Small toolrooms, repair shops and training workshops drill and mill parts whose holes, flats and arcs lie at compound angles. Re-clamping for each angle costs time and accuracy. They need a hand-operated tilting rotary table: bolted to a milling or drilling machine, it holds the work on a round face that turns, and tilts that face from level to upright.

Work must be trued up by spinning the face freely by hand, then set finely and locked. Level and upright must repeat without measuring; any tilt between must lock. The table lives in coolant, chips and oil.

It mates with machine tables having 16 mm T-slots and M14 bolts, M12 T-nuts for 14 mm slots, and Morse taper 2 shanks on centre.

We make machine-tool accessories. We have general machining, grinding, gear cutting, sheet-metal work, welding and finishing, and regular suppliers of castings, forgings, mouldings, extrusions, heat treatment and catalogue parts.

| Target | Value |
|---|---|
| Volume | 600 a year |
| Works cost | 350 euros at most |
| Work face | 135 mm across or more |
| Height of level face above machine table | 140 mm at most |
| Overall height at any tilt | 225 mm at most |
| Area resting on machine table (parts above may overhang) | 240 × 200 mm at most |
| Mass without work | 23 kg at most |
| Work | 40 kg level, 20 kg tilted, centre of mass within 100 mm of the face |
| Drilling thrust, square to the face, within 60 mm of centre | 1,500 N at any tilt |
| Milling torque on the locked face | 25 Nm |
| Hand force while turning against a 10 Nm cut | 25 N at most |
| Rotation | endless, read to 20 seconds of arc or finer |
| Indexing error | 90 seconds at most |

# The design

### What the loads come to

Thrust square to the face has the same lever about the tilt axis at every tilt. I put that axis 32 mm to one side of the spindle, so the worst case is 1,500 N × (32 + 60) mm = 138 Nm. Weight adds about 12 Nm near level, so the tilt lock must hold 150 Nm.

A 10 Nm cut puts 10 Nm / 45 mm = 222 N on the teeth of a 90 mm wheel. The 25 Nm milling torque should bypass the teeth.

### Folding the head into 140 mm

A housing carries the platter and swings between two lugs on the base. The tilt axis is 65 mm above the sole and 30 mm below the platter's seat. The platter is 29 mm thick, so its level face is at 65 + 30 + 29 = 124 mm.

The housing ends 45 mm from the axis, level with the base's top when upright. Its corner swings on a 48 mm radius and dips 3 mm lower, so the base has a trough 5 mm deep. Upright, the platter's face stands 15 mm in front of the base, and large work can hang past it.

The worm wheel surrounds the hub that holds the spindle bearing. Stacked below the bearings, its 14 mm face would use nearly all the height left.

| Choice | Alternative | Why it loses |
|---|---|---|
| Tilt axis offset from the spindle | Axis under the platter's centre | The 75 mm platter radius must clear the 20 mm base, so the axis rises to 95 and the face to 154 mm |
| Tilt by hand, clamped | Second worm drive | A second gear set against the cost aim; the empty head needs only about 6 Nm to lift |
| 90-tooth wheel | 40 teeth, same diameter | Ten seconds shrink to 0.05 mm on a 56 mm dial; the lead angle rises to 6.4° and may creep |
| Platter on a ring seat | Bearings alone | Thrust at 60 mm falls far outside a 55 mm bearing and tips it |
| Worm held on one side | Bearings at both ends | A second eccentric bore in line, and the worm can't go in as one unit |

### Turning and reading

A single-start worm, module 1 on a 20 mm pitch diameter, turns the 90-tooth wheel 4° a turn. Its lead angle, atan(1/20) = 2.9°, is below the 5.7° friction angle at a coefficient of 0.1, so the work can't drive the handle.

The crank radius is 35 mm. At an assumed 20% efficiency, 10 Nm asks 10 / (90 × 0.035 × 0.2) = 16 N. Under 40 kg of work the oiled ring seat drags with about 0.1 × 392 N × 0.064 m = 2.5 Nm, which adds 4 N.

One minute is 1.5° on the dial, or 0.73 mm. A vernier divides it into 10-second steps of 0.12 mm.

Ninety seconds is only 0.02 mm at the wheel's pitch radius. The wheel is therefore pressed on a ground spigot with 0.05 mm interference, not located by its screws.

A fully throated wheel costs more to cut. This one is hobbed straight through, then the hob is sunk 0.15 mm deeper at the worm's height, which hollows the flanks over about 4 mm.

### Letting the platter spin free

The worm runs in a sleeve whose bore is 3 mm off centre. Turning the sleeve 61° draws the worm out by 3 × sin 61° = 2.6 mm. The teeth overlap by 2 mm, so 0.6 mm is clear. One screw in a notch stops both ends of the swing and sets the backlash. A cone-point screw locks the sleeve and draws its flange onto the housing.

### Carrying and locking the platter

The platter slides on a ring seat reaching out to 75 mm radius, so thrust at 60 mm can't lift its far edge. A 6006 bearing centres the spindle. A nut pulls the platter down through a 51106 thrust bearing, and an O-ring round the nut keeps coolant out at the back. The ring seat has only its oil groove and no seal, so a coolant test must show before release whether the gear room and bearings stay clean, or a seal must be added there.

Two rim clamps press on a ledge of the platter. An M6 screw at 7 Nm gives 5.8 kN; the clamp's lever passes 7.5/17.8 of that to the lip, 2.4 kN. Friction at the two lips alone holds 0.15 × 4.8 kN × 73 mm = 53 Nm, or 35 Nm with oil on them, and the seat beneath adds more.

### Holding any tilt

An M10 screw on each side squeezes its lug between an outer disc and a ring against the housing. The discs are keyed to pivots pinned in the housing, so both faces of each lug hold. At 40 Nm each screw pulls 20 kN, and the four faces hold 4 × 0.15 × 20 kN × 18.8 mm = 225 Nm. Oil can lower the friction to 0.1 and the hold to 150 Nm, which leaves no margin. The screws must therefore be tightened to 60 Nm with a torque wrench, for 4 × 0.1 × 30 kN × 18.8 mm = 225 Nm, and the housing's iron threads tested at that before release.

Two M8 screws stop the head level and a third stops it upright. The third is 35 mm below the axis and carries about 1 kN with 20 kg of work overhanging.

### Pieces for 600 a year

Sand-casting patterns pay at this volume; dies for the small parts would not, so those come from bar or sheet.

| Pieces | Material | Process and what it asks |
|---|---|---|
| Base, housing | cast iron | sand cast and machined; open gear room with draft, lugs bored in line |
| Platter with spindle | ductile iron GJS-600 | sand cast, turned, milled; seat, journal and taper ground in one holding |
| Worm wheel | bronze CuAl10 | turned and hobbed; free run-out beside the teeth |
| Worm shaft | 42CrMo4 | turned, cut, nitrided, journal ground |
| Eccentric sleeve, pivots, clamp discs | steel C45 | turned, then milled |
| Rim clamps, locating keys | steel C45 | milled from bar |
| Thrust washers | bronze CuSn12 | turned |
| Nut, collar, dials, vernier ring, spacer, handwheel, handle, end washer | 11SMnPb30 | turned |
| Index plates | aluminium 5052-H32 | laser cut, engraved |

Bearings, screws, hexagon nuts, pins, drive key, wave washer, O-ring, oilers and grease nipple are bought.

### Fixing to the machine

Both keys and both bolts lie on the base's centreline, so one machine slot is enough. The bolts are reached with the head upright. Their nuts sit in sunk seats, with 36 mm of room under the level housing.

### Assembly

1. Fit stops, keys and index plate to the base.
2. Press and screw the wheel to the platter.
3. Build worm, washers, sleeve and collar as a unit.
4. Fit bearing, oilers, nipple and the second index plate to the housing; lower the platter in; add thrust bearing and nut.
5. Slide the worm unit in swung out, turn it into mesh, and fit stop and lock screws.
6. Add vernier ring, handwheel with dial, handle, rim clamps and tilt dial.
7. Set the head between the lugs, fit the ground spacer, and press in the pivots. Add discs, screws and pins.

### Check against the brief

| Target | Verdict |
|---|---|
| 600 a year | met by the processes chosen |
| Cost | not costed; hand tilt, simple hobbing and bar-turned small parts serve it, but the tilt catch will add to it; the whole must be costed against 350 euros before release |
| Work face | met, 150 mm, or 145 mm inside the rim's chamfer |
| Level face height | met, 124 mm |
| Height at any tilt | met, 204 mm as the housing's corner passes over |
| Area on the table | met, 215 × 180 mm |
| Mass | met, 19 to 21 kg, some 17 of it castings |
| Work load | to be tested |
| Drilling thrust | tilt lock calculated at 225 against 150 Nm, with the screws at 60 Nm and a friction of 0.1; to be tested with oil on the faces |
| Milling torque | met, 35 Nm or more against 25, even with oil on the lips |
| Hand force | 20 N calculated with 40 kg on the seat, against 25; efficiency and the drag from the nut's preload to be tested |
| Rotation and reading | met, endless and read to 10 seconds |
| Indexing error | to be tested |

One need is missed: nothing catches the head if it slips or is let go. Between the stops, and against drilling thrust when upright, friction alone holds the tilt. The head must be supported by hand while it is loose. Just short of upright, 20 kg of work pulls it down with up to 31 Nm, enough to crush a hand, so before release the table needs a sprung catch that is held open to tilt and, once let go, stops any fall or slip at its next notch. The model lacks this catch.

It has to hold both ways, because work falls back toward level when near level and toward upright when tilted further. Its place, its spring and the spacing and strength of its notches have to be worked out. At the tilt dial's 26 mm radius, the 150 Nm of thrust and weight would put 150 / 0.026 = 5.8 kN on one notch, and a fall adds shock.

Trade-offs I accept:
- At 20 Nm the tilt screws hold only about 113 Nm, or 75 Nm with oil on the faces, too little for drilling near the edge. So every change of tilt needs a torque wrench, set to 60 Nm.
- The tilt scale has 2° divisions; finer angles need a gauge.
- The narrow tooth contact suits light cuts only; heavier ones belong on the rim clamps.
- The platter's T-slots are 18 mm deep, shallower than a machine table's 23. They take T-nuts 16 mm high.

design.py (build123d, millimetres) builds the pieces and their assembly, and ends with product, the parts list, where each made piece names the folder of its shop programs. Its other words: bodies: what moves as one, the first standing still; joins: how the copies of a body hold; joints: a tree, each at 0 in the pose drawn; holds_by: the pair that keeps a setting, or hand, or load; stops: copies that meet at the end of a range; couples: gears, screws, belts and cables; order: each copy with the way it comes from, and how far; show: about six seconds of the product at work; stands: false if it is held, hung or bolted down; mounted: what a wall, door or bench holds; carries: the load of its use; yearly: how many are made in a year; spec: the ratings, loads, sizes and flows of such a product; turn: leaves its place by turning. Part 1 of 2:

FILE: design.py
from math import atan, atan2, acos, cos, degrees, dist, hypot, pi, radians, sin, tan

from build123d import *


PLAY = 0.04  # running fits, taken off the shaft
TIGHT = 0.02  # light press fits, and the play of seats that locate
EDGE = 0.5  # broken edges
UNDERCUT_R = 0.5  # at ground shoulders

# Base: x across the lugs, y from the front edge, z from the sole
BASE_W, BASE_L, BASE_T = 215, 180, 20
LUG_T, LUG_R, LUG_HEEL, RIB_H = 20, 26, 140, 21
LUG_X = BASE_W / 2 - LUG_T
PIVOT_Y, PIVOT_H = 44, 65
TROUGH_W, TROUGH_L, TROUGH_Y, TROUGH_DEEP, TROUGH_R = 140, 52, 39, 5, 11  # the housing's end swings and stands clear of the base
KEY_W, GROOVE_DEEP = 16, 4  # keys for a machine's T-slot 16
KEY_L, KEY_H, KEY_CBORE, KEY_SINK, KEY_YS = 22, 8, 10, 5.5, (PIVOT_Y, 135)
BOLT_W, BOLT_YS = 17, (95, 165)  # hole and slot for M14 T-bolts
BOLT_SEAT, BOLT_SINK = 38, 8  # their nuts are sunk, for room under the level housing
LEVEL_AT, STOP_L = [(-35, 120), (35, 120)], 35  # level stops, and the length of the stop screws
BLOCK_AT, BLOCK_W, BLOCK_T, BLOCK_H, UPRIGHT_Z = (45, 75), 20, 14, 40, 30  # holds the screw that sets the table upright

# Housing, platter and drive: z along the spindle from the seat, y from the spindle toward the worm
PLATTER_D, PLATTER_T, RIM_CHAMFER = 150, 29, 2.5
FLANGE_T, RIM_GROOVE_W, RIM_GROOVE_D = 11, 5, 140
SLOT_W, SLOT_HEAD_W, SLOT_HEAD_H, SLOT_END, SLOT_CHAMFER = 14.1, 24, 9, 36, 1  # T-slot 14 for M12 T-nuts; its floor lies on the flange, 18 down
RING_DS, RING_DEEP = (50, 75, 100, 125), 0.9
RECESS_D, RECESS_DEEP, RECESS_CHAMFER = 32, 5, 2.5
MT2_D, MT2_TAPER = 17.78, 0.05  # Morse taper 2 socket, ground in the platter
MT2_L, MT2_CLEAR = 63, 16
HOUSING_W, FACE_Z, BACK_Z, HOUSING_TOP, CORNER, CORNER_R = 156, -1, -47, 104, 20, 1.5
PIVOT_AT = (-32, -30)  # y and z of the tilt axis
HOUSING_END = PIVOT_AT[0] - (PIVOT_H - BASE_T)  # level with the base's top when upright
BOSS_D, BOSS_X = 45, 90
CAVITY_D, CAVITY_Z, HUB_D, HUB_Z, DRAFT, CAST_R = 100, -36, 62, -5, 1.5, 3
WORM_ROOM_W, WORM_ROOM_Y, WORM_ROOM_R, SLEEVE_BORE_X = 52, 70.5, 18, 17
SPINDLE_D, SPINDLE_PITCH, SPINDLE_END = 30, 1.5, BACK_Z
BEARING_D, BEARING_W, BEARING_RINGS, BEARING_RELIEF = 55, 13, (38, 42.5), 48  # ball bearing 6006
THRUST_Z = -24.5  # seat of the thrust bearing 51106
THRUST_BORE = 30  # bore of the shaft washer
THRUST_OD = 47  # outside diameter of the housing washer
THRUST_H = 11  # height
THRUST_HB = 32  # bore of the housing washer, clear of the shaft
THRUST_R = 0.6  # smallest corner radius of the washers
THRUST_BALL = 6.35  # ball diameter
THRUST_N = 17  # balls
NUT_D, NUT_T, NUT_CIRCLE, NUT_HOLE_DEEP, NUT_ROOM, WEB_BORE = 49.6, 11.5, 39, 5, 50, 33
NUT_LEAF, NUT_SLIT, NUT_ROOT, NUT_SINK, NUT_TAP = 3, 1, -3, 6.72, 9  # a countersunk M3 screw draws the slit shut and locks the thread
SEAL_BORE, SEAL_CORD, SEAL_ROOT, SEAL_W, SEAL_Z = 46, 2, 46.7, 2.65, 3  # O-ring 46 x 2 round the nut shuts the bearings in
NUT_Z = THRUST_Z - THRUST_H
SPINDLE_RELIEF_D, SPINDLE_RELIEF_Z = 27.8, (NUT_Z - 1, NUT_Z + 1.5)

CLAMP_W, CLAMP_H, CLAMP_R, CLAMP_OUT, CLAMP_CHAMFER, CLAMP_ANGLES = 25, 15.5, 83, 92, 1, (135, -45)
CLAMP_HEEL, CLAMP_RELIEF, CLAMP_GAP = 3, 1, 0.5
HEEL_R, HEEL_GROOVE = CLAMP_OUT - CLAMP_HEEL / 2, CLAMP_HEEL + 0.2  # the heel stands in a groove across the pad, so that the clamp can't turn
PAD_W, PAD_OUT, PAD_BLEND, CLAMP_TAP = 28, 94, 8, 14
INDEX_L, INDEX_W, INDEX_T, INDEX_GAP, POINTER_ANGLE = 12, 15, 1.5, 0.5, 54
RIVET_GAP, RIVET_HOLE, RIVET_DEEP = 8, 2.3, 5
OILER_D, OILER_X, LOCK_X = 6, 64, 74
OILER_DEEP, OIL_WAY = 6.5, 3
OIL_GROOVE_D, OIL_GROOVE_DEEP, SEAT_OILER_Z = 124, 1, -10  # a second oiler feeds this groove in the ring seat

MODULE, TEETH, PRESSURE, WORM_PD, BACKLASH = 1, 90, 20, 20, 0.06  # 90:1
HOB_D, THROAT = 26, 0.15  # the hob is sunk in by so much at the worm's height, which hollows the flanks round the worm
LEAD, HELIX = pi * MODULE, degrees(atan(MODULE / WORM_PD))
WHEEL_D, WORM_D, TOOTH_H = (TEETH + 2) * MODULE, WORM_PD + 2 * MODULE, 2.25 * MODULE
THROW = 3  # of the eccentric sleeve
WORM_Y, SLEEVE_Z = (TEETH * MODULE + WORM_PD) / 2, (FACE_Z + BACK_Z) / 2
WORM_Z = SLEEVE_Z + THROW
WHEEL_FACE, WHEEL_BORE, WHEEL_NECK, WHEEL_CIRCLE, WHEEL_TAP, SPIGOT_H = 14, 68, 86, 77, 14, 4
WHEEL_TIGHT = 0.05  # the wheel is pressed on its spigot, so that it divides truly
WHEEL_END = WORM_Z - WHEEL_FACE / 2

# Along the worm, from the middle of the mesh
WORM_L, WORM_CHAMFER, WORM_NECK, WORM_NECK_D, WORM_SHOULDER, JOURNAL_D = 30, 2.5, 21, 17, 26, 15
WORM_FILLET, WASHER_D, WASHER_T = 1, 22, 2
SLEEVE_D, SLEEVE_X, NOSE_D = 30, WORM_SHOULDER + WASHER_T, 32
NOTCH_X, NOTCH_W, NOTCH_FLOOR, STOP_OFFSET, SWING = 50, 6.5, 9, 8, 61  # mesh stop
LOCK_DEEP, LOCK_W, LOCK_RELIEF = 2, 3.15, 0.2  # groove for the lock screw, whose cone draws the sleeve's flange onto the boss
LOCK_POINT, LOCK_IN = 1.5, 1.5  # the flat of the cone point, ISO 4027, and how far it stands in the groove
NECK_D, FLANGE_X, DRUM_X, DIAL_X, DIAL_END, DIAL_D = 44, 100, 110, 120, 141, 56
VERNIER_SCREWS, DIAL_GAP = (-70, 70), 0.3
COLLAR_D, COLLAR_T, COLLAR_THREAD, COLLAR_PITCH, COLLAR_SCREW_Z = 28, 8, 14, 1.25, 4
COLLAR_X = DRUM_X + WASHER_T + TIGHT
TIP_D, TIP_OUT, TIP_IN = 1.9, 0.9, 1  # brass tips of the collar's screws spare the thread
WAVE_OD, WAVE_BORE, WAVE_T = 27.6, 23, 0.3  # wave washer, 3.42 high when free: its 28 N keep the handwheel where it is left
RELIEF_D, RELIEF_X = 12.2, (COLLAR_X - 0.5, COLLAR_X + 2)
SEAT_D, SEAT_X, HUB_OD, DRIVE_KEY_X = 12, 122, 28, 128
DRIVE_KEY, DRIVE_KEY_L, KEYWAY_SHAFT, KEYWAY_HUB = 4, 10, 2.5, 1.8  # DIN 6885 A
HANDWHEEL_D, HANDWHEEL_X, HANDWHEEL_END, CRANK_R = 85, 144, 157, 35
DISH_D, DISH_X, END_WASHER_D, END_WASHER_T = 54, 148, 20, 3
SHAFT_END, SHAFT_TAP = DISH_X - 1, 10
HANDLE_L, HANDLE_D, HANDLE_NECK, HANDLE_CONE, HANDLE_BORE = 55, 15, 11, 22, 6.2
HANDLE_SCREW, HANDLE_CBORE, HANDLE_SINK, HANDLE_PLAY = 60, 10.5, 12, 0.2  # the handle spins on a socket screw

# Tilt axis
PIVOT_D, PIVOT_PLAY, PIVOT_BORE, PIVOT_TAP, PIVOT_DRILL = 22, 0.03, 10.5, 30, 32.5
PIVOT_SEAT, PIVOT_DEEP, PIN_D, PIN_L, PIN_R = 20, 12, 5, 10, 5.5  # the pivots are pressed into the housing and pinned
TENON_D, TENON_W, TENON_H = 21, 8, 5  # keys each disc to its pivot, so that both faces of a lug hold the tilt
SPACER_D, DOWEL_D, DOWEL_L, DOWEL_HOLE, DOWEL_R, DOWEL_DEEP = 50, 4, 12, 3.99, 17, 8
DISC_D, DISC_T, TILT_DIAL_D, TILT_DIAL_T = 50, 8, 52, LUG_X - HOUSING_W / 2
SPACER_T = TILT_DIAL_T - PLAY  # the spacer goes in last, and is ground to fit the gap that is left
PIVOT_X, PIN_X = HOUSING_W / 2 - PIVOT_DEEP, (HOUSING_W - PIVOT_DEEP) / 2
PIVOT_L = BASE_W / 2 - PIVOT_X - 0.5
INDEX_Z = PIVOT_H + LUG_R - INDEX_T

# Scales: angle and length of each tick
TICK_W, TICK_DEEP = 0.17, 0.15
RIM_TICKS = [(n, 7 if n % 10 == 0 else 5.5 if n % 5 == 0 else 4) for n in range(360)]  # degrees
MINUTE = 360 / (360 / TEETH * 60)
DIAL_TICKS = [(n * MINUTE, 7 if n % 10 == 0 else 5.5 if n % 5 == 0 else 4) for n in range(round(360 / MINUTE))]  # minutes
VERNIER_TICKS = [(n * (2 - 1 / 6) * MINUTE, 6 if n % 6 == 0 else 4) for n in range(-6, 7)]  # 10 seconds
TILT_TICKS = [(n, 5.5 if n % 10 == 0 else 3.5) for n in range(0, 91, 2)]

TILT, CRANK = 90, -18
TABLE = 41 + CRANK / TEETH

# Screws: clearance hole; pitch; socket head's diameter, height and key; hexagon's width, head height and nut height
CLEAR = {3: 3.4, 5: 5.5, 6: 6.6, 10: 10.5}
PITCH = {3: 0.5, 4: 0.7, 5: 0.8, 6: 1, 8: 1.25, 10: 1.5}
CAP = {5: (8.5, 5, 4), 6: (10, 6, 5), 10: (16, 10, 8)}
HEX = {6: (10, 4, 5.2), 8: (13, 5.3, 6.8)}
UP = (Align.CENTER, Align.CENTER, Align.MIN)
DOWN = (Align.CENTER, Align.CENTER, Align.MAX)


def polar(r, angle):
    return r * cos(radians(angle)), r * sin(radians(angle))


def chamfered(corners):
    """Corners (r, z) or (r, z, chamfer) as plain points."""
    points = []
    for n, (r, z, *size) in enumerate(corners):
        for other in (corners[n - 1], corners[(n + 1) % len(corners)]) if size else ():
            share = size[0] / dist((r, z), other[:2])
            points.append((r + (other[0] - r) * share, z + (other[1] - z) * share))
        if not size:
            points.append((r, z))
    return points


def turned(corners):
    with BuildPart() as body:
        with BuildSketch(Plane.XZ):
            Polygon(*chamfered(corners), align=None)
        revolve(axis=Axis.Z)
    return body.part


def ring(bore, outside, start, end, edge=EDGE):
    return [(bore / 2, start, EDGE), (outside / 2, start, edge), (outside / 2, end, edge), (bore / 2, end, EDGE)]


def tube(bore, outside, length):
    return turned([(bore / 2, 0), (outside / 2, 0), (outside / 2, length), (bore / 2, length)])


def drilled(d, depth, core=None, core_depth=None):
    """A blind hole down from z = 0; a tapped one goes on at its core size. It ends in the drill's point."""
    core, core_depth = core or d, core_depth or depth
    steps = [(d / 2, -depth), (core / 2, -depth)] if core != d else []
    return turned([(0, 0), (d / 2, 0), *steps, (core / 2, -core_depth), (0, -core_depth - core / 2 / tan(radians(70)))])


def tapped(d, depth):
    return drilled(d, depth, round(d - PITCH[d] + 0.01, 1), depth + 3 * PITCH[d])


def vee_ring(d, z, deep):
    return turned([(d / 2, z - deep), (d / 2 + deep, z), (d / 2 - deep, z)])


def radial(angle, r, z):
    """A place on a round face, with its z pointing outward."""
    return Rot(0, 0, angle) * Pos(r, 0, z) * Rot(0, 90, 0)


def ticks(d, z, way, scale):
    """V grooves on diameter d, from the edge at z."""
    grooves = []
    for angle, length in scale:
        with BuildPart(mode=Mode.PRIVATE) as groove:
            with BuildSketch(Plane.XY.offset(z)):
                Polygon((d / 2 - TICK_DEEP, 0), (d / 2 + TICK_DEEP, -TICK_W), (d / 2 + TICK_DEEP, TICK_W), align=None)
            extrude(amount=way * length)
        grooves.append(Rot(0, 0, angle) * groove.part)
    return grooves


def lug_tangent(y, side):
    """Where the slope from the rib's top at y meets the lug's crown."""
    away = (y - PIVOT_Y, RIB_H - PIVOT_H)
    dy, dz = polar(LUG_R, degrees(atan2(away[1], away[0]) + side * acos(LUG_R / hypot(*away))))
    return PIVOT_Y + dy, PIVOT_H + dz


def lug_outline():
    front, back = lug_tangent(0, -1), lug_tangent(LUG_HEEL, 1)
    with BuildSketch() as outline:
        with BuildLine():
            Polyline(front, (0, RIB_H), (0, 0), (BASE_L, 0), (BASE_L, RIB_H), (LUG_HEEL, RIB_H), back)
            ThreePointArc(back, (PIVOT_Y, PIVOT_H + LUG_R), front)
        make_face()
    return outline.sketch


WHEEL_HOLES = [polar(WHEEL_CIRCLE / 2, 45 + 90 * n) for n in range(4)]
INDEX_PLACE = Location((-LUG_X - INDEX_GAP - INDEX_L / 2, PIVOT_Y, INDEX_Z))
POINTER_PLACE = Rot(0, 0, POINTER_ANGLE) * Location((PLATTER_D / 2 + INDEX_GAP + INDEX_L / 2, 0, FACE_Z), (0, 0, 180))
RIVETS = [Pos(-1.5, side * RIVET_GAP / 2) for side in (-1, 1)]


def make_base():
    with BuildPart() as base:
        with Locations((0, BASE_L / 2)):
            Box(BASE_W, BASE_L, BASE_T, align=UP)
        for x in (-BASE_W / 2, LUG_X):
            with BuildSketch(Plane.YZ.offset(x)):
                add(lug_outline())
            extrude(amount=LUG_T)
        with Locations(Location((0, PIVOT_Y, PIVOT_H), (0, 90, 0))):
            Hole(PIVOT_D / 2)
        with BuildSketch(Plane.XY.offset(BASE_T)):
            with Locations((0, TROUGH_Y)):
                RectangleRounded(TROUGH_W, TROUGH_L, TROUGH_R)
        extrude(amount=-TROUGH_DEEP, mode=Mode.SUBTRACT)
        with Locations(BLOCK_AT):
            Box(BLOCK_W, BLOCK_T, BLOCK_H, align=UP)
        with Locations(Location((*BLOCK_AT, UPRIGHT_Z), (90, 0, 0))):
            Hole(8 / 2)  # M8
        for width, depth in ((BOLT_SEAT, BOLT_SINK), (BOLT_W, BASE_T)):
            with BuildSketch(Plane.XY.offset(BASE_T)):
                with Locations((0, BOLT_YS[0])):
                    Circle(width / 2)
                SlotCenterPoint((0, BASE_L), (0, BOLT_YS[1]), width)
            extrude(amount=-depth, mode=Mode.SUBTRACT)
        Box(KEY_W, 2 * BASE_L, GROOVE_DEEP, align=UP, mode=Mode.SUBTRACT)
        with BuildSketch():
            with Locations(*[(0, y) for y in KEY_YS]):
                Circle(5 / 2)  # M5
            with Locations(*LEVEL_AT):
                Circle(8 / 2)  # M8
        extrude(amount=BASE_T, mode=Mode.SUBTRACT)
        with Locations(INDEX_PLACE):
            Box(INDEX_L + 2 * INDEX_GAP, 2 * INDEX_W, 2 * INDEX_T, align=UP, mode=Mode.SUBTRACT)
        with Locations(*[INDEX_PLACE * rivet for rivet in RIVETS]):
            add(drilled(2, RIVET_DEEP), mode=Mode.SUBTRACT)
    return base.part


def make_locating_key():
    with BuildPart() as key:
        Box(KEY_W - TIGHT, KEY_L, KEY_H, align=DOWN)
        CounterBoreHole(CLEAR[5] / 2, KEY_CBORE / 2, KEY_SINK)
    return key.part


HOUSING_OUTLINE = [(HOUSING_W / 2, HOUSING_TOP), (-HOUSING_W / 2, HOUSING_TOP), (-HOUSING_W / 2, HOUSING_END + CORNER),
                   (CORNER - HOUSING_W / 2, HOUSING_END), (HOUSING_W / 2 - CORNER, HOUSING_END), (HOUSING_W / 2, HOUSING_END + CORNER)]
BEARING_SEAT, BEARING_Z = BEARING_D - TIGHT, HUB_Z - BEARING_W
SPINDLE_BORE = [(0, 0), (BEARING_SEAT / 2, 0), (BEARING_SEAT / 2, BEARING_Z), (BEARING_RELIEF / 2, BEARING_Z), (BEARING_RELIEF / 2, BEARING_Z - 0.5),
                (WEB_BORE / 2, BEARING_Z - 0.5), (WEB_BORE / 2, THRUST_Z), (NUT_ROOM / 2, THRUST_Z), (NUT_ROOM / 2, BACK_Z + 2), (NUT_ROOM / 2 + 0.7, BACK_Z), (0, BACK_Z)]
OILERS = [Location((OILER_X, WORM_Y, FACE_Z)), Location((HOUSING_W / 2, 0, SEAT_OILER_Z), (0, 90, 0))]
OIL_WAY_L = (HOUSING_W - OIL_GROOVE_D) / 2 + 2
NIPPLE_PLACE = Location((0, WORM_Y, BACK_Z), (180, 0, 0))  # greases the worm from the back


def gear_cavity(stock=0):
    """The cast room for wheel and worm round the hub, with the stock on the hub's top."""
    hub = HUB_Z + stock - CAVITY_Z
    with BuildPart(mode=Mode.PRIVATE) as cavity:
        with BuildSketch(Plane.XY.offset(CAVITY_Z)) as floor:
            Circle(CAVITY_D / 2)
            RectangleRounded(WORM_ROOM_W, WORM_ROOM_Y, WORM_ROOM_R, align=(Align.CENTER, Align.MIN))
            fillet(floor.vertices().filter_by(lambda corner: abs(corner.X) > WORM_ROOM_W / 2 - 1 and corner.Y < CAVITY_D / 2), 2 * CAST_R)
        extrude(amount=5 - CAVITY_Z, taper=-DRAFT)
        with Locations((0, 0, CAVITY_Z)):
            Cone(HUB_D / 2 + hub * tan(radians(DRAFT)), HUB_D / 2, hub, align=UP, mode=Mode.SUBTRACT)
        fillet(cavity.faces().sort_by(Axis.Z)[0].edges(), CAST_R)
    return cavity.part


def seat_outline():
    """The ring seat with its two clamp pads."""
    with BuildSketch(mode=Mode.PRIVATE) as seat:
        Circle(PLATTER_D / 2)
        Rectangle(2 * PAD_OUT, PAD_W, rotation=CLAMP_ANGLES[0])
        fillet(seat.vertices().filter_by(lambda corner: hypot(corner.X, corner.Y) < CLAMP_R and corner.X * corner.Y < -1), PAD_BLEND)
        fillet(seat.vertices().filter_by(lambda corner: hypot(corner.X, corner.Y) > PAD_OUT), CORNER_R)
    return seat.sketch


def housing_outline():
    with BuildSketch(mode=Mode.PRIVATE) as outline:
        Polygon(*HOUSING_OUTLINE, align=None)
        fillet(outline.vertices(), CORNER_R)
    return outline.sketch


def make_housing():
    with BuildPart() as housing:
        with BuildSketch(Plane.XY.offset(BACK_Z)):
            add(housing_outline())
        extrude(amount=FACE_Z - BACK_Z)
        with BuildSketch(Plane.XY.offset(FACE_Z)):
            add(seat_outline())
        extrude(amount=-FACE_Z)
        with Locations(Location((HOUSING_W / 2, WORM_Y, SLEEVE_Z), (0, 90, 0))):
            Cylinder(BOSS_D / 2, BOSS_X - HOUSING_W / 2, align=UP)
        add(gear_cavity(), mode=Mode.SUBTRACT)
        add(turned(SPINDLE_BORE), mode=Mode.SUBTRACT)
        with Locations(Location((BOSS_X, WORM_Y, SLEEVE_Z), (0, 90, 0))):
            Hole(SLEEVE_D / 2, BOSS_X - SLEEVE_BORE_X)
        with Locations(*[Location((side * HOUSING_W / 2, *PIVOT_AT), (0, side * 90, 0)) for side in (-1, 1)]):
            Hole(PIVOT_SEAT / 2, PIVOT_DEEP)
            add(drilled(10, PIVOT_TAP, 8.5, PIVOT_DRILL), mode=Mode.SUBTRACT)  # M10
        with Locations(*[(side * PIN_X, *PIVOT_AT) for side in (-1, 1)]):
            Cylinder(PIN_D / 2, PIVOT_AT[1] - BACK_Z, align=DOWN, mode=Mode.SUBTRACT)
        with Locations(Location((-HOUSING_W / 2, PIVOT_AT[0] + DOWEL_R, PIVOT_AT[1]), (0, -90, 0))):
            add(drilled(DOWEL_HOLE, DOWEL_DEEP), mode=Mode.SUBTRACT)
        with PolarLocations(CLAMP_R, 2, CLAMP_ANGLES[0]):
            CounterBoreHole(5 / 2, 6 / 2, CLAMP_TAP)  # M6, drilled through
        with PolarLocations(HEEL_R, 2, CLAMP_ANGLES[0]):
            Box(HEEL_GROOVE, PAD_W + 2, -FACE_Z, align=DOWN, mode=Mode.SUBTRACT)
        with Locations(*[POINTER_PLACE * rivet for rivet in RIVETS]):
            add(drilled(2, RIVET_DEEP), mode=Mode.SUBTRACT)
        with Locations(*OILERS):
            add(drilled(OILER_D, OILER_DEEP, OIL_WAY, OIL_WAY_L), mode=Mode.SUBTRACT)
        add(vee_ring(OIL_GROOVE_D, 0, OIL_GROOVE_DEEP), mode=Mode.SUBTRACT)
        with Locations((OIL_GROOVE_D / 2, 0)):
            add(drilled(OIL_WAY - 0.5, -SEAT_OILER_Z), mode=Mode.SUBTRACT)
        with Locations(NIPPLE_PLACE):
            Hole(6 / 2, WORM_Z - BACK_Z)  # M6
        with Locations((LOCK_X, WORM_Y, SLEEVE_Z)):
            Cylinder(6 / 2, -SLEEVE_Z, align=UP, mode=Mode.SUBTRACT)  # M6
        with Locations((NOTCH_X, WORM_Y - STOP_OFFSET, SLEEVE_Z - 3)):
            Cylinder(6 / 2, SLEEVE_Z - BACK_Z, align=DOWN, mode=Mode.SUBTRACT)  # M6
    return housing.part


SOCKET_TOP, SPIGOT_D = PLATTER_T - RECESS_DEEP, WHEEL_BORE + WHEEL_TIGHT
SOCKET = [(MT2_D / 2, SOCKET_TOP), ((MT2_D - MT2_TAPER * MT2_L) / 2, SOCKET_TOP - MT2_L)]
PLATTER = [(MT2_CLEAR / 2, SPINDLE_END), (SPINDLE_D / 2, SPINDLE_END, 1), (SPINDLE_D / 2, SPINDLE_RELIEF_Z[0]),
           *[(SPINDLE_RELIEF_D / 2, z) for z in SPINDLE_RELIEF_Z], (SPINDLE_D / 2, SPINDLE_RELIEF_Z[1]),
           (SPINDLE_D / 2, -SPIGOT_H), (SPIGOT_D / 2, -SPIGOT_H, EDGE), (SPIGOT_D / 2, 0), (PLATTER_D / 2, 0, EDGE),
           (PLATTER_D / 2, FLANGE_T), (RIM_GROOVE_D / 2, FLANGE_T), (RIM_GROOVE_D / 2, FLANGE_T + RIM_GROOVE_W), (PLATTER_D / 2, FLANGE_T + RIM_GROOVE_W),
           (PLATTER_D / 2, PLATTER_T, RIM_CHAMFER), (RECESS_D / 2, PLATTER_T, RECESS_CHAMFER), (RECESS_D / 2, SOCKET_TOP),
           *SOCKET, (MT2_CLEAR / 2, SOCKET_TOP - MT2_L)]


def make_platter():
    with BuildPart() as slot:
        for width, height in ((SLOT_HEAD_W, SLOT_HEAD_H), (SLOT_W, PLATTER_T)):
            with BuildSketch(Plane.XY.offset(FLANGE_T)):
                SlotCenterPoint((PLATTER_D / 2, 0), (SLOT_END, 0), width)
            extrude(amount=height)
        with BuildSketch(Plane.XY.offset(PLATTER_T - SLOT_CHAMFER)):
            SlotCenterPoint((PLATTER_D / 2, 0), (SLOT_END, 0), SLOT_W)
        extrude(amount=2 * SLOT_CHAMFER, taper=-45)
    with BuildPart() as platter:
        add(turned(PLATTER))
        for d in RING_DS:
            add(vee_ring(d, PLATTER_T, RING_DEEP), mode=Mode.SUBTRACT)
        with PolarLocations(0, 4):
            add(slot.part, mode=Mode.SUBTRACT)
        with Locations(*[Location((x, y, 0), (180, 0, 0)) for x, y in WHEEL_HOLES]):
            add(tapped(5, WHEEL_TAP), mode=Mode.SUBTRACT)
        add(ticks(PLATTER_D, 0, 1, RIM_TICKS), mode=Mode.SUBTRACT)
    return platter.part


WHEEL = [(WHEEL_BORE / 2, WHEEL_END), (WHEEL_D / 2, WHEEL_END, EDGE), (WHEEL_D / 2, WHEEL_END + WHEEL_FACE, EDGE),
         (WHEEL_NECK / 2, WHEEL_END + WHEEL_FACE), (WHEEL_NECK / 2, 0, EDGE), (WHEEL_BORE / 2, 0, EDGE)]


def flank(r):
    """The point at radius r on the involute side of a tooth gap that is centred on x."""
    involute = lambda angle: tan(angle) - angle
    base = TEETH * MODULE / 2 * cos(radians(PRESSURE))
    half = (LEAD / 2 + BACKLASH) / (TEETH * MODULE) - involute(radians(PRESSURE)) + involute(acos(base / r))
    return polar(r, degrees(half))


def make_worm_wheel():
    side = [flank(r) for r in (WHEEL_D / 2 - TOOTH_H, TEETH * MODULE / 2, WHEEL_D / 2 + 0.2)]
    other = [(x, -y) for x, y in side]
    across = Plane(Location((0, 0, WORM_Z), (-HELIX, 0, 0)))
    hob = Axis(((WHEEL_D + HOB_D) / 2 - TOOTH_H, 0, WORM_Z), across.y_dir)
    with BuildPart() as gap:  # a shallow throat in helical teeth, not one across the whole face
        with BuildSketch(across) as section:
            with BuildLine():
                ThreePointArc(*side)
                ThreePointArc(*other)
                Line(side[0], other[0])
                Line(side[2], other[2])
            make_face()
        revolve(section.sketch.rotate(hob, -15).faces(), hob, 30)
        extrude(Pos(THROAT, 0) * section.sketch, amount=WHEEL_FACE / 2 + 1, both=True)
    with BuildPart() as wheel:
        add(turned(WHEEL))
        with PolarLocations(0, TEETH, 180 / TEETH):
            add(gap.part, mode=Mode.SUBTRACT)
        with Locations(*WHEEL_HOLES):
            Hole(CLEAR[5] / 2)
    return wheel.part


WORM_ROOT = WORM_D / 2 - TOOTH_H
WORM = [(0, -WORM_L / 2), (WORM_D / 2, -WORM_L / 2, WORM_CHAMFER), (WORM_D / 2, WORM_L / 2 - WORM_CHAMFER), (WORM_NECK_D / 2, WORM_L / 2), (WORM_NECK_D / 2, WORM_NECK),
        (WORM_D / 2, WORM_NECK), (WORM_D / 2, WORM_SHOULDER), ((JOURNAL_D - PLAY) / 2, WORM_SHOULDER), ((JOURNAL_D - PLAY) / 2, RELIEF_X[0]),
        (RELIEF_D / 2, RELIEF_X[0]), (RELIEF_D / 2, RELIEF_X[1]), (COLLAR_THREAD / 2, RELIEF_X[1]), (COLLAR_THREAD / 2, SEAT_X),
        ((SEAT_D - TIGHT) / 2, SEAT_X), ((SEAT_D - TIGHT) / 2, SHAFT_END, EDGE), (0, SHAFT_END)]
GROOVE_TIP = LEAD / 2 + BACKLASH - 2 * (TOOTH_H - MODULE) * tan(radians(PRESSURE))


def make_worm_shaft():
    mouth = GROOVE_TIP / 2 + (TOOTH_H + 0.2) * tan(radians(PRESSURE))
    with BuildPart() as groove:  # the flanks are finish-cut, nitrided and polished, not ground
        with BuildLine() as path:
            Helix(LEAD, LEAD, WORM_PD / 2)
        with BuildSketch(Plane.XZ):
            Polygon((WORM_ROOT, -GROOVE_TIP / 2), (WORM_D / 2 + 0.2, -mouth), (WORM_D / 2 + 0.2, mouth), (WORM_ROOT, GROOVE_TIP / 2), align=None)
        sweep(path=path.line, is_frenet=True)
    with BuildPart() as shaft:
        add(turned(WORM), rotation=(0, 0, 90))
        neck = shaft.edges().filter_by(GeomType.CIRCLE).filter_by_position(Axis.Z, WORM_NECK - 0.1, WORM_NECK + 0.1)
        fillet(neck.sort_by(SortBy.RADIUS)[0], WORM_FILLET)
        with Locations((0, 0, WORM_SHOULDER + UNDERCUT_R)):
            Torus((JOURNAL_D - PLAY) / 2, UNDERCUT_R, mode=Mode.SUBTRACT)
        for n in range(-6, 6):
            add(Pos(0, 0, n * LEAD) * groove.part, mode=Mode.SUBTRACT)
        with BuildSketch(Plane.YZ.offset(SEAT_D / 2 - KEYWAY_SHAFT)):
            with Locations((0, DRIVE_KEY_X)):
                SlotOverall(DRIVE_KEY_L, DRIVE_KEY, rotation=90)
        extrude(amount=DRIVE_KEY, mode=Mode.SUBTRACT)
        with Locations((0, 0, SHAFT_END)):
            add(tapped(6, SHAFT_TAP), mode=Mode.SUBTRACT)
    return shaft.part


SLEEVE_HEAD = [(0, BOSS_X), (NECK_D / 2, BOSS_X), (NECK_D / 2, FLANGE_X, EDGE), ((NOSE_D - PLAY) / 2, FLANGE_X), ((NOSE_D - PLAY) / 2, DRUM_X, EDGE), (0, DRUM_X)]
SLEEVE_R = (SLEEVE_D - PLAY) / 2
SLEEVE_BODY = [(0, SLEEVE_X), (SLEEVE_R, SLEEVE_X, 1), (SLEEVE_R, BOSS_X), (0, BOSS_X)]
LOCK_FOOT = LOCK_X - LOCK_POINT / 2 + LOCK_DEEP - LOCK_IN  # of the groove's 45 degree flank; a relief keeps its burr off the bore
LOCK_GROOVE = [(SLEEVE_R, LOCK_FOOT + LOCK_W), (SLEEVE_R - LOCK_DEEP, LOCK_FOOT + LOCK_W), (SLEEVE_R - LOCK_DEEP, LOCK_FOOT),
               (SLEEVE_R - LOCK_RELIEF, LOCK_FOOT - LOCK_DEEP + LOCK_RELIEF), (SLEEVE_R - LOCK_RELIEF, LOCK_FOOT - LOCK_W), (SLEEVE_R, LOCK_FOOT - LOCK_W)]


def make_eccentric_sleeve():
    with BuildPart() as sleeve:
        add(turned(SLEEVE_HEAD))
        with Locations((-THROW, 0)):
            add(turned(SLEEVE_BODY))
            add(turned(LOCK_GROOVE), mode=Mode.SUBTRACT)
        Hole(JOURNAL_D / 2, DRUM_X)
        with Locations((-THROW - NOTCH_FLOOR, 0, NOTCH_X)):
            Box(SLEEVE_D, SLEEVE_D, NOTCH_W, align=(Align.MAX, Align.CENTER, Align.CENTER), mode=Mode.SUBTRACT)
        with Locations(radial(0, 0, OILER_X)):
            Cylinder(OIL_WAY / 2, SLEEVE_D, align=UP, mode=Mode.SUBTRACT)  # oil hole
    return sleeve.part


THRUST_WASHER = ring(JOURNAL_D + 0.1, WASHER_D, 0, WASHER_T, 0.2)


def make_thrust_washer():
    return turned(THRUST_WASHER)


COLLAR = ring(COLLAR_THREAD, COLLAR_D, 0, COLLAR_T)


def make_shaft_collar():
    with BuildPart() as collar:
        add(turned(COLLAR))
        with Locations(radial(0, 0, COLLAR_SCREW_Z)):
            Hole(4 / 2)  # M4, both sides
    return collar.part


VERNIER = [(NOSE_D / 2, FLANGE_X, EDGE), (NECK_D / 2, FLANGE_X, EDGE), (NECK_D / 2, DRUM_X), (DIAL_D / 2, DRUM_X, EDGE), (DIAL_D / 2, DIAL_X), (NOSE_D / 2, DIAL_X, EDGE)]
VERNIER_SCREW_X = (FLANGE_X + DRUM_X) / 2


def make_vernier_ring():
    with BuildPart() as vernier:
        add(turned(VERNIER))
        with Locations(*[radial(angle, 0, VERNIER_SCREW_X) for angle in VERNIER_SCREWS]):
            Cylinder(5 / 2, NECK_D, align=UP, mode=Mode.SUBTRACT)  # M5
        add(ticks(DIAL_D, DIAL_X, -1, VERNIER_TICKS), mode=Mode.SUBTRACT)
    return vernier.part


DIAL = [(HUB_OD / 2, DIAL_X + DIAL_GAP, EDGE), (DIAL_D / 2, DIAL_X + DIAL_GAP), (DIAL_D / 2, DIAL_END, 1), (HUB_OD / 2, DIAL_END, EDGE)]
DIAL_SCREW_X = DIAL_END - 7


def make_dial():
    with BuildPart() as dial:
        add(turned(DIAL))
        with Locations(radial(180, 0, DIAL_SCREW_X)):
            Cylinder(5 / 2, DIAL_D, align=UP, mode=Mode.SUBTRACT)  # M5
        add(ticks(DIAL_D, DIAL_X + DIAL_GAP, 1, DIAL_TICKS), mode=Mode.SUBTRACT)
    return dial.part


HANDWHEEL = [(SEAT_D / 2, SEAT_X), ((HUB_OD - PLAY) / 2, SEAT_X, EDGE), ((HUB_OD - PLAY) / 2, HANDWHEEL_X), (HANDWHEEL_D / 2, HANDWHEEL_X, 1),
             (HANDWHEEL_D / 2, HANDWHEEL_END, 1), (DISH_D / 2, HANDWHEEL_END, 1), (DISH_D / 2, DISH_X), (SEAT_D / 2, DISH_X)]


def make_handwheel():
    with BuildPart() as wheel:
        add(turned(HANDWHEEL))
        with Locations((0, 0, SEAT_X)):
            Box(SEAT_D / 2 + KEYWAY_HUB, DRIVE_KEY, DISH_X - SEAT_X, align=(Align.MIN, Align.CENTER, Align.MIN), mode=Mode.SUBTRACT)
        with Locations((CRANK_R, 0, HANDWHEEL_END)):
            Hole(6 / 2)  # M6
    return wheel.part


END_WASHER = ring(CLEAR[6], END_WASHER_D, 0, END_WASHER_T)


def make_end_washer():
    return turned(END_WASHER)


HANDLE = [(HANDLE_BORE / 2, 0), (HANDLE_NECK / 2, 0), (HANDLE_D / 2, HANDLE_CONE), (HANDLE_D / 2, HANDLE_L, 1), (HANDLE_CBORE / 2, HANDLE_L),
          (HANDLE_CBORE / 2, HANDLE_L - HANDLE_SINK), (HANDLE_BORE / 2, HANDLE_L - HANDLE_SINK)]


def make_handle():
    return turned(HANDLE)


SPINDLE_NUT = ring(SPINDLE_D, NUT_D, 0, NUT_T)
NUT_HOLES = [polar(NUT_CIRCLE / 2, angle) for angle in (120, 240)]


def make_spindle_nut():
    with BuildPart() as nut:
        add(turned(SPINDLE_NUT))
        with Locations((0, 0, SEAL_Z - SEAL_W / 2)):
            add(tube(SEAL_ROOT, NUT_ROOM, SEAL_W), mode=Mode.SUBTRACT)
        with Locations(*[(x, y, NUT_T) for x, y in NUT_HOLES]):
            add(drilled(4, NUT_HOLE_DEEP), mode=Mode.SUBTRACT)  # for a pin spanner
        with Locations((NUT_CIRCLE / 2, 0, NUT_T)):
            add(drilled(3, NUT_TAP, 2.5, NUT_TAP + 1), mode=Mode.SUBTRACT)  # M3
            CounterSinkHole(CLEAR[3] / 2, NUT_SINK / 2, NUT_LEAF, 90)
        with Locations((NUT_ROOT, 0, NUT_T - NUT_LEAF)):
            Box(NUT_D, NUT_D, NUT_SLIT, align=(Align.MIN, Align.CENTER, Align.MAX), mode=Mode.SUBTRACT)
    return nut.part


LIP_R, CLAMP_IN = RIM_GROOVE_D / 2 + CLAMP_GAP, PLATTER_D / 2 + CLAMP_GAP


def make_rim_clamp():
    with BuildPart() as clamp:
        with BuildSketch(Plane.XZ):
            Polygon((LIP_R, FLANGE_T), (CLAMP_IN, FLANGE_T), (CLAMP_IN, CLAMP_RELIEF), (CLAMP_OUT - CLAMP_HEEL, CLAMP_RELIEF),
                    (CLAMP_OUT - CLAMP_HEEL, FACE_Z), (CLAMP_OUT, FACE_Z), (CLAMP_OUT, CLAMP_H), (LIP_R, CLAMP_H), align=None)
        extrude(amount=CLAMP_W / 2, both=True)
        chamfer(clamp.edges().group_by(Axis.Z)[-1], CLAMP_CHAMFER)
        with Locations((CLAMP_R, 0)):
            Hole(CLEAR[6] / 2)
    return clamp.part


PIVOT_END, PIVOT_JOURNAL = PIVOT_SEAT + TIGHT, PIVOT_D - PIVOT_PLAY
PIVOT = [(PIVOT_BORE / 2, 0, EDGE), (PIVOT_END / 2, 0, EDGE), (PIVOT_END / 2, PIVOT_DEEP), (PIVOT_JOURNAL / 2, PIVOT_DEEP),
         (PIVOT_JOURNAL / 2, PIVOT_L, EDGE), (PIVOT_BORE / 2, PIVOT_L, EDGE)]
DISC = [(CLEAR[10] / 2, -TENON_H), (TENON_D / 2, -TENON_H, EDGE), (TENON_D / 2, 0), *ring(CLEAR[10], DISC_D, 0, DISC_T)[1:]]
SPACER = ring(PIVOT_D, SPACER_D, 0, SPACER_T)
TILT_DIAL = ring(PIVOT_D, TILT_DIAL_D, 0, TILT_DIAL_T)


def make_pivot():
    with BuildPart() as pivot:
        add(turned(PIVOT))
        with Locations((0, 0, PIVOT_DEEP - UNDERCUT_R)):
            Torus(PIVOT_END / 2, UNDERCUT_R, mode=Mode.SUBTRACT)
        with Locations((0, 0, PIVOT_L)):
            Box(PIVOT_D, TENON_W, TENON_H, align=DOWN, mode=Mode.SUBTRACT)
        with Locations(radial(0, 0, PIN_X - PIVOT_X)):
            Cylinder(PIN_D / 2, PIVOT_D, align=UP, mode=Mode.SUBTRACT)
    return pivot.part


def make_clamp_disc():
    with BuildPart() as disc:
        add(turned(DISC))
        with PolarLocations((TENON_W - PLAY) / 2, 2, 90):
            Box(TENON_D, TENON_D, TENON_H, align=(Align.MIN, Align.CENTER, Align.MAX), mode=Mode.SUBTRACT)
    return disc.part


def make_spacer():
    return turned(SPACER)


def make_tilt_dial():
    with BuildPart() as dial:
        add(turned(TILT_DIAL))
        with Locations((0, DOWEL_R)):
            Hole(DOWEL_D / 2)
        add(ticks(TILT_DIAL_D, TILT_DIAL_T, -1, TILT_TICKS), mode=Mode.SUBTRACT)
    return dial.part


def make_index_plate():
    with BuildPart() as plate:
        Box(INDEX_L, INDEX_W, INDEX_T, align=UP)
        with Locations(*RIVETS):
            Hole(RIVET_HOLE / 2)
        with Locations((INDEX_L / 4, 0, INDEX_T)):
            Box(INDEX_L / 2, 0.15, 0.3, align=DOWN, mode=Mode.SUBTRACT)
    return plate.part


# Bought parts

def socket_screw(corners, key, deep):
    """A turned screw with a hexagon socket in its top."""
    with BuildPart() as screw:
        add(turned(corners))
        with BuildSketch(Plane.XY.offset(corners[-1][1])):
            RegularPolygon(key / 2, 6, major_radius=False)
        extrude(amount=-deep, mode=Mode.SUBTRACT)
    return screw.part


def cap_screw(d, length):
    head, height, key = CAP[d]
    return socket_screw([(0, -length), (d / 2, -length, 0.6), (d / 2, 0), (head / 2, 0), (head / 2, height, d / 10), (0, height)], key, 0.55 * height)


def set_screw(d, length, point=None):
    return socket_screw([(0, -length), (d / 2, -length, point or min(0.6, 0.12 * d)), (d / 2, 0), (0, 0)], d / 2, d / 2)


def on_tip(d, length, point=None):
    return Pos(0, 0, length) * set_screw(d, length, point)


def nut_lock_screw():
    return socket_screw([(0, -8), (3 / 2, -8, 0.3), (3 / 2, (3 - NUT_SINK) / 2), (NUT_SINK / 2, 0), (0, 0)], 2, 1.3)


def collar_screw():
    return socket_screw([(0, TIP_OUT + TIP_IN), (TIP_D / 2, TIP_OUT + TIP_IN), (TIP_D / 2, TIP_OUT), (4 / 2, TIP_OUT, 0.4), (4 / 2, 6, 0.4), (0, 6)], 2, 2.5)


def hexagon(across, height, bore):
    with BuildPart() as piece:
        with BuildSketch():
            RegularPolygon(across / 2, 6, major_radius=False)
        extrude(amount=height)
        add(turned(ring(bore, 1.2 * across, 0, height, 0.1 * across)), mode=Mode.INTERSECT)
    return piece.part


def hex_nut(d):
    return hexagon(HEX[d][0], HEX[d][2], d)


def hex_screw(d, length):
    return hexagon(*HEX[d][:2], d / 2) + Pos(0, 0, -length) * tube(0, d, length + HEX[d][1])


def thrust_helper(bore, outside):
    with BuildPart() as washer:
        Cylinder(outside / 2, (THRUST_H - 0.55 * THRUST_BALL) / 2, align=(Align.CENTER, Align.CENTER, Align.MIN))
        Cylinder(bore / 2, THRUST_H, mode=Mode.SUBTRACT)
        fillet(washer.edges().filter_by(GeomType.CIRCLE).group_by(Axis.Z)[0], THRUST_R)
        with Locations((0, 0, THRUST_H / 2 + 0.02 * THRUST_BALL - 0.02)):
            Torus((THRUST_BORE + THRUST_OD) / 4, 0.52 * THRUST_BALL, mode=Mode.SUBTRACT)  # the groove that the balls run in
    return washer.part


def make_thrust_housing_washer():
    return thrust_helper(THRUST_HB, THRUST_OD)


def make_thrust_balls():
    with BuildPart() as balls:
        Cylinder((THRUST_BORE + THRUST_OD) / 4 + 0.58 * THRUST_BALL, 0.35 * THRUST_BALL)  # the cage
        Cylinder((THRUST_BORE + THRUST_OD) / 4 - 0.58 * THRUST_BALL, THRUST_H, mode=Mode.SUBTRACT)
        with PolarLocations((THRUST_BORE + THRUST_OD) / 4, THRUST_N):
            Sphere(THRUST_BALL / 2)
    return Pos(0, 0, THRUST_H / 2) * balls.part


def make_thrust_shaft_washer():
    return Location((0, 0, THRUST_H), (180, 0, 0)) * thrust_helper(THRUST_BORE, THRUST_OD - 0.2)


def drive_key():
    with BuildPart() as key:
        with BuildSketch():
            SlotOverall(DRIVE_KEY_L, DRIVE_KEY)
        extrude(amount=DRIVE_KEY)
    return key.part


def grooved_pin():
    with BuildPart() as pin:
        add(turned([(0, -5), (1, -5, 0.3), (1, 0), (1.75, 0), (1.75, 1.2), (0, 1.2)]))
        fillet(pin.edges().sort_by(Axis.Z)[-1], 1.1)
    return pin.part


def ball_oiler():
    with BuildPart() as oiler:
        r, lip = (OILER_D + TIGHT) / 2, OILER_D / 2 + 0.25
        add(turned([(0, -OILER_D), (r, -OILER_D, 0.3), (r, 0), (lip, 0), (lip, 0.8, 0.3), (1.4, 0.8), (1.4, -0.5), (0, -0.5)]))
        with Locations((0, 0, -0.7)):
            Sphere(1.5)
    return oiler.part


def grease_nipple():
    with BuildPart() as nipple:  # DIN 71412 A
        add(turned([(0, -5.5), (3, -5.5, 0.6), (3, 3), (2.45, 4.4), (2.45, 5.8), (3.25, 6.8), (3.25, 7.9), (1.6, 10.5), (1, 10.5), (1, 10), (0, 10)]))
        with BuildSketch():
            RegularPolygon(7 / 2, 6, major_radius=False, rotation=30)
        extrude(amount=3)
        with Locations((0, 0, 9.6)):
            Sphere(0.9)
        with Locations((0, 0, 3)):
            Cylinder(1.25, 8.5, align=DOWN, mode=Mode.SUBTRACT)
    return nipple.part


def spring_pin():
    with BuildPart() as pin:
        add(turned([(PIN_D / 2 - 1, 0), (PIN_D / 2, 0, EDGE), (PIN_D / 2, PIN_L, EDGE), (PIN_D / 2 - 1, PIN_L)]))
        Box(0.6, PIN_D, PIN_L, align=(Align.CENTER, Align.MIN, Align.MIN), mode=Mode.SUBTRACT)
    return pin.part


def wave_washer():
    wave = (COLLAR_X - DRUM_X - WAVE_T) / 2
    rims = [Edge.make_spline([(*polar(d / 2, angle), wave + wave * cos(radians(3 * angle))) for angle in range(0, 360, 10)], periodic=True) for d in (WAVE_BORE, WAVE_OD)]
    with BuildPart() as washer:
        extrude(Face.make_surface_from_curves(*rims), amount=WAVE_T, dir=(0, 0, 1))
    return washer.part

FLIP = Rot(180, 0, 0)
BASE = Pos(0, 0, KEY_H - GROOVE_DEEP)  # the keys stand out of the sole
HEAD = BASE * Pos(0, PIVOT_Y, PIVOT_H) * Rot(TILT, 0, 0) * Pos(0, -PIVOT_AT[0], -PIVOT_AT[1])
SPINDLE = HEAD * Rot(0, 0, TABLE)
SLEEVE = HEAD * Location(Plane((0, WORM_Y, WORM_Z), x_dir=(0, 0, 1), z_dir=(1, 0, 0)))
SHAFT = SLEEVE * Rot(0, 0, CRANK)
LEFT, RIGHT = [HEAD * Location((0, *PIVOT_AT), (0, side * 90, 0)) for side in (-1, 1)]
SIDES = [LEFT * Rot(0, 0, 180), RIGHT]
COLLAR_SCREWS = [SHAFT * radial(angle, COLLAR_THREAD / 2, COLLAR_X + COLLAR_SCREW_Z) for angle in (0, 180)]
UPRIGHT = BASE * Location((BLOCK_AT[0], 0, UPRIGHT_Z), (-90, 0, 0))
HANDLE_X = HANDWHEEL_END + HEX[6][2] + HANDLE_PLAY
LEVEL_Z, UPRIGHT_Y = PIVOT_H + BACK_Z - PIVOT_AT[1], PIVOT_Y - BACK_Z + PIVOT_AT[1]

if __name__ == "__main__":
    key, plate, clamp = make_locating_key(), make_index_plate(), make_rim_clamp()
    pivot, disc, washer = make_pivot(), make_clamp_disc(), make_thrust_washer()
    keys = [BASE * Pos(0, y, GROOVE_DEEP - KEY_H) * FLIP for y in KEY_YS]
    plates = [BASE * INDEX_PLACE, HEAD * POINTER_PLACE]
    assembly = Compound(children=[
        BASE * make_base(),  # Base-1
        *[place * key for place in keys],  # Locating key
        *[place * Pos(0, 0, -KEY_SINK) * cap_screw(5, 12) for place in keys],  # Key screw
        *[BASE * Pos(x, y, LEVEL_Z - HEX[8][1]) * hex_screw(8, STOP_L) for x, y in LEVEL_AT],  # Level stop
        *[BASE * Pos(x, y, BASE_T) * hex_nut(8) for x, y in LEVEL_AT],  # Level nut
        UPRIGHT * Pos(0, 0, UPRIGHT_Y + STOP_L) * hex_screw(8, STOP_L),  # Upright stop-1
        UPRIGHT * Pos(0, 0, BLOCK_AT[1] + BLOCK_T / 2) * hex_nut(8),  # Upright nut-1
        *[place * plate for place in plates],  # Index plate
        *[place * rivet * Pos(0, 0, INDEX_T) * grooved_pin() for place in plates for rivet in RIVETS],  # Rivet
        HEAD * make_housing(),  # Housing-1
        *[side * Pos(0, 0, PIVOT_X) * pivot for side in SIDES],  # Pivot
        *[side * radial(0, PIN_R, PIN_X) * spring_pin() for side in SIDES],  # Pivot pin
        LEFT * Pos(0, 0, HOUSING_W / 2) * make_tilt_dial(),  # Tilt dial-1
        LEFT * Pos(0, DOWEL_R, HOUSING_W / 2 - DOWEL_L / 2) * tube(0, DOWEL_D, DOWEL_L),  # Dowel-1
        RIGHT * Pos(0, 0, HOUSING_W / 2) * make_spacer(),  # Spacer-1
        *[side * Pos(0, 0, BASE_W / 2) * disc for side in SIDES],  # Clamp disc
        *[side * Pos(0, 0, BASE_W / 2 + DISC_T) * cap_screw(10, 65) for side in SIDES],  # Tilt screw
        HEAD * Pos(0, 0, BEARING_Z) * tube(BEARING_RINGS[1], BEARING_D, BEARING_W),  # Bearing outer ring-1
        SPINDLE * Pos(0, 0, BEARING_Z) * tube(SPINDLE_D, BEARING_RINGS[0], BEARING_W),  # Bearing inner ring-1
        HEAD * Pos(0, 0, THRUST_Z) * FLIP * make_thrust_housing_washer(),  # Thrust housing washer-1
        HEAD * Pos(0, 0, THRUST_Z) * FLIP * make_thrust_balls(),  # Thrust balls-1
        SPINDLE * Pos(0, 0, THRUST_Z) * FLIP * make_thrust_shaft_washer(),  # Thrust shaft washer-1
        SPINDLE * make_platter(),  # Platter-1
        SPINDLE * make_worm_wheel(),  # Worm wheel-1
        *[SPINDLE * Pos(x, y, WHEEL_END) * FLIP * cap_screw(5, 40) for x, y in WHEEL_HOLES],  # Wheel screw
        SPINDLE * Pos(0, 0, NUT_Z) * FLIP * make_spindle_nut(),  # Spindle nut-1
        SPINDLE * Pos(NUT_CIRCLE / 2, 0, NUT_Z - NUT_T) * FLIP * nut_lock_screw(),  # Nut lock screw-1
        SPINDLE * Pos(0, 0, NUT_Z - SEAL_Z) * Torus((SEAL_BORE + SEAL_CORD) / 2, SEAL_CORD / 2),  # Spindle seal-1
        *[HEAD * Rot(0, 0, angle) * clamp for angle in CLAMP_ANGLES],  # Rim clamp
        *[HEAD * Pos(*polar(CLAMP_R, angle), CLAMP_H) * cap_screw(6, 25) for angle in CLAMP_ANGLES],  # Clamp screw
        *[HEAD * place * ball_oiler() for place in OILERS],  # Oiler
        HEAD * NIPPLE_PLACE * grease_nipple(),  # Grease nipple-1
        HEAD * Pos(LOCK_X, WORM_Y, SLEEVE_Z + SLEEVE_R - LOCK_IN) * on_tip(6, 10, (6 - LOCK_POINT) / 2),  # Sleeve lock-1
        HEAD * Pos(NOTCH_X, WORM_Y - STOP_OFFSET, SLEEVE_Z - NOTCH_FLOOR) * FLIP * on_tip(6, 20),  # Mesh stop-1
        HEAD * Pos(NOTCH_X, WORM_Y - STOP_OFFSET, BACK_Z) * FLIP * hex_nut(6),  # Mesh stop nut-1
        SLEEVE * make_eccentric_sleeve(),  # Eccentric sleeve-1
        SLEEVE * make_vernier_ring(),  # Vernier ring-1
        *[SLEEVE * radial(angle, (NOSE_D - PLAY) / 2, VERNIER_SCREW_X) * on_tip(5, 6) for angle in VERNIER_SCREWS],  # Vernier screw
        SHAFT * make_worm_shaft(),  # Worm shaft-1
        *[SHAFT * Pos(0, 0, x) * washer for x in (WORM_SHOULDER, COLLAR_X - WASHER_T)],  # Thrust washer
        SHAFT * Pos(0, 0, DRUM_X) * wave_washer(),  # Wave washer-1
        SHAFT * Pos(0, 0, COLLAR_X) * make_shaft_collar(),  # Shaft collar-1
        *[place * collar_screw() for place in COLLAR_SCREWS],  # Collar screw
        *[place * tube(0, TIP_D, TIP_OUT + TIP_IN) for place in COLLAR_SCREWS],  # Collar screw tip
        SHAFT * radial(0, SEAT_D / 2 - KEYWAY_SHAFT, DRIVE_KEY_X) * drive_key(),  # Drive key-1
        SHAFT * make_handwheel(),  # Handwheel-1
        SHAFT * make_dial(),  # Dial-1
        SHAFT * radial(180, (HUB_OD - PLAY) / 2, DIAL_SCREW_X) * on_tip(5, 12),  # Dial screw-1
        SHAFT * Pos(0, 0, DISH_X) * make_end_washer(),  # End washer-1
        SHAFT * Pos(0, 0, DISH_X + END_WASHER_T) * cap_screw(6, 12),  # End screw-1
        SHAFT * Pos(CRANK_R, 0, HANDWHEEL_END) * hex_nut(6),  # Handle nut-1
        SHAFT * Pos(CRANK_R, 0, HANDLE_X + HANDLE_L - HANDLE_SINK + HANDLE_PLAY) * cap_screw(6, HANDLE_SCREW),  # Handle screw-1
        SHAFT * Pos(CRANK_R, 0, HANDLE_X) * make_handle(),  # Handle-1
    ])


def made(name, material, finish, **more):
    return {name: {"folder": name.lower().replace(" ", "_"), "material": material, "finish": finish, **more}}


def thread(male, d, pitch, start, end):
    return [{"male": male, "d": d, "pitch": pitch, "from": [0, 0, start], "to": [0, 0, end]}]


def bought(name, what, finish="blackened steel", **more):
    return {name: {"bought": what, "finish": finish, **more}}


def copies(*names, n=2):
    return [f"{name}-{k + 1}" for name in names for k in range(n)]


def at(place, *point):
    return list((place * Pos(*point)).position)


def way(place, angle):
    return list((place * Rot(0, 0, angle)).x_axis.direction)


def put(names, side, travel):
    return {"put": names, "from": side, "travel": travel}


X, FRONT, BACK, TOP, UNDER = [1, 0, 0], [0, -1, 0], [0, 1, 0], [0, 0, 1], [0, 0, -1]
SLEEVE_AXIS = at(HEAD, BOSS_X, WORM_Y, SLEEVE_Z)
STEEL, FREE, SATIN = "steel C45", "free-cutting steel 11SMnPb30", "satin chrome"
THRUST, TIPPED = "thrust ball bearing 51106, 30 x 47 x 11", "set screw with brass tip M4 x 6, socket 2"
product = {
    "name": "Tilting rotary table 150",
    "yearly": 600,
    "pieces": {
        **made("Base", "cast iron", "#2b2a2e paint"), **made("Housing", "cast iron", "#2b2a2e paint"),
        **made("Platter", "ductile iron GJS-600", "ground steel", threads=thread(True, SPINDLE_D, SPINDLE_PITCH, SPINDLE_END, SPINDLE_RELIEF_Z[0])),
        **made("Worm wheel", "bronze CuAl10", "bronze"),
        **made("Worm shaft", "alloy steel 42CrMo4", "bright steel", threads=thread(True, COLLAR_THREAD, COLLAR_PITCH, RELIEF_X[1], SEAT_X)),
        **made("Eccentric sleeve", STEEL, SATIN), **made("Thrust washer", "bronze CuSn12", "bronze"),
        **made("Shaft collar", FREE, "blackened steel", threads=thread(False, COLLAR_THREAD, COLLAR_PITCH, 0, COLLAR_T)),
        **made("Spindle nut", FREE, "blackened steel", threads=thread(False, SPINDLE_D, SPINDLE_PITCH, 0, NUT_T)),
        **made("Vernier ring", FREE, SATIN), **made("Dial", FREE, SATIN), **made("Handwheel", FREE, SATIN), **made("Handle", FREE, SATIN),
        **made("Rim clamp", STEEL, SATIN), **made("Locating key", STEEL, "blackened steel"),
        **made("Pivot", STEEL, "bright steel"), **made("Clamp disc", STEEL, SATIN), **made("Spacer", FREE, "ground steel"),
        **made("Tilt dial", FREE, SATIN), **made("End washer", FREE, "blackened steel"), **made("Index plate", "aluminium 5052-H32", "aluminium"),
        **bought("Key screw", "ISO4762 M5x12"), **bought("Level stop", "ISO4017 M8x35"), **bought("Level nut", "ISO4032 M8"),
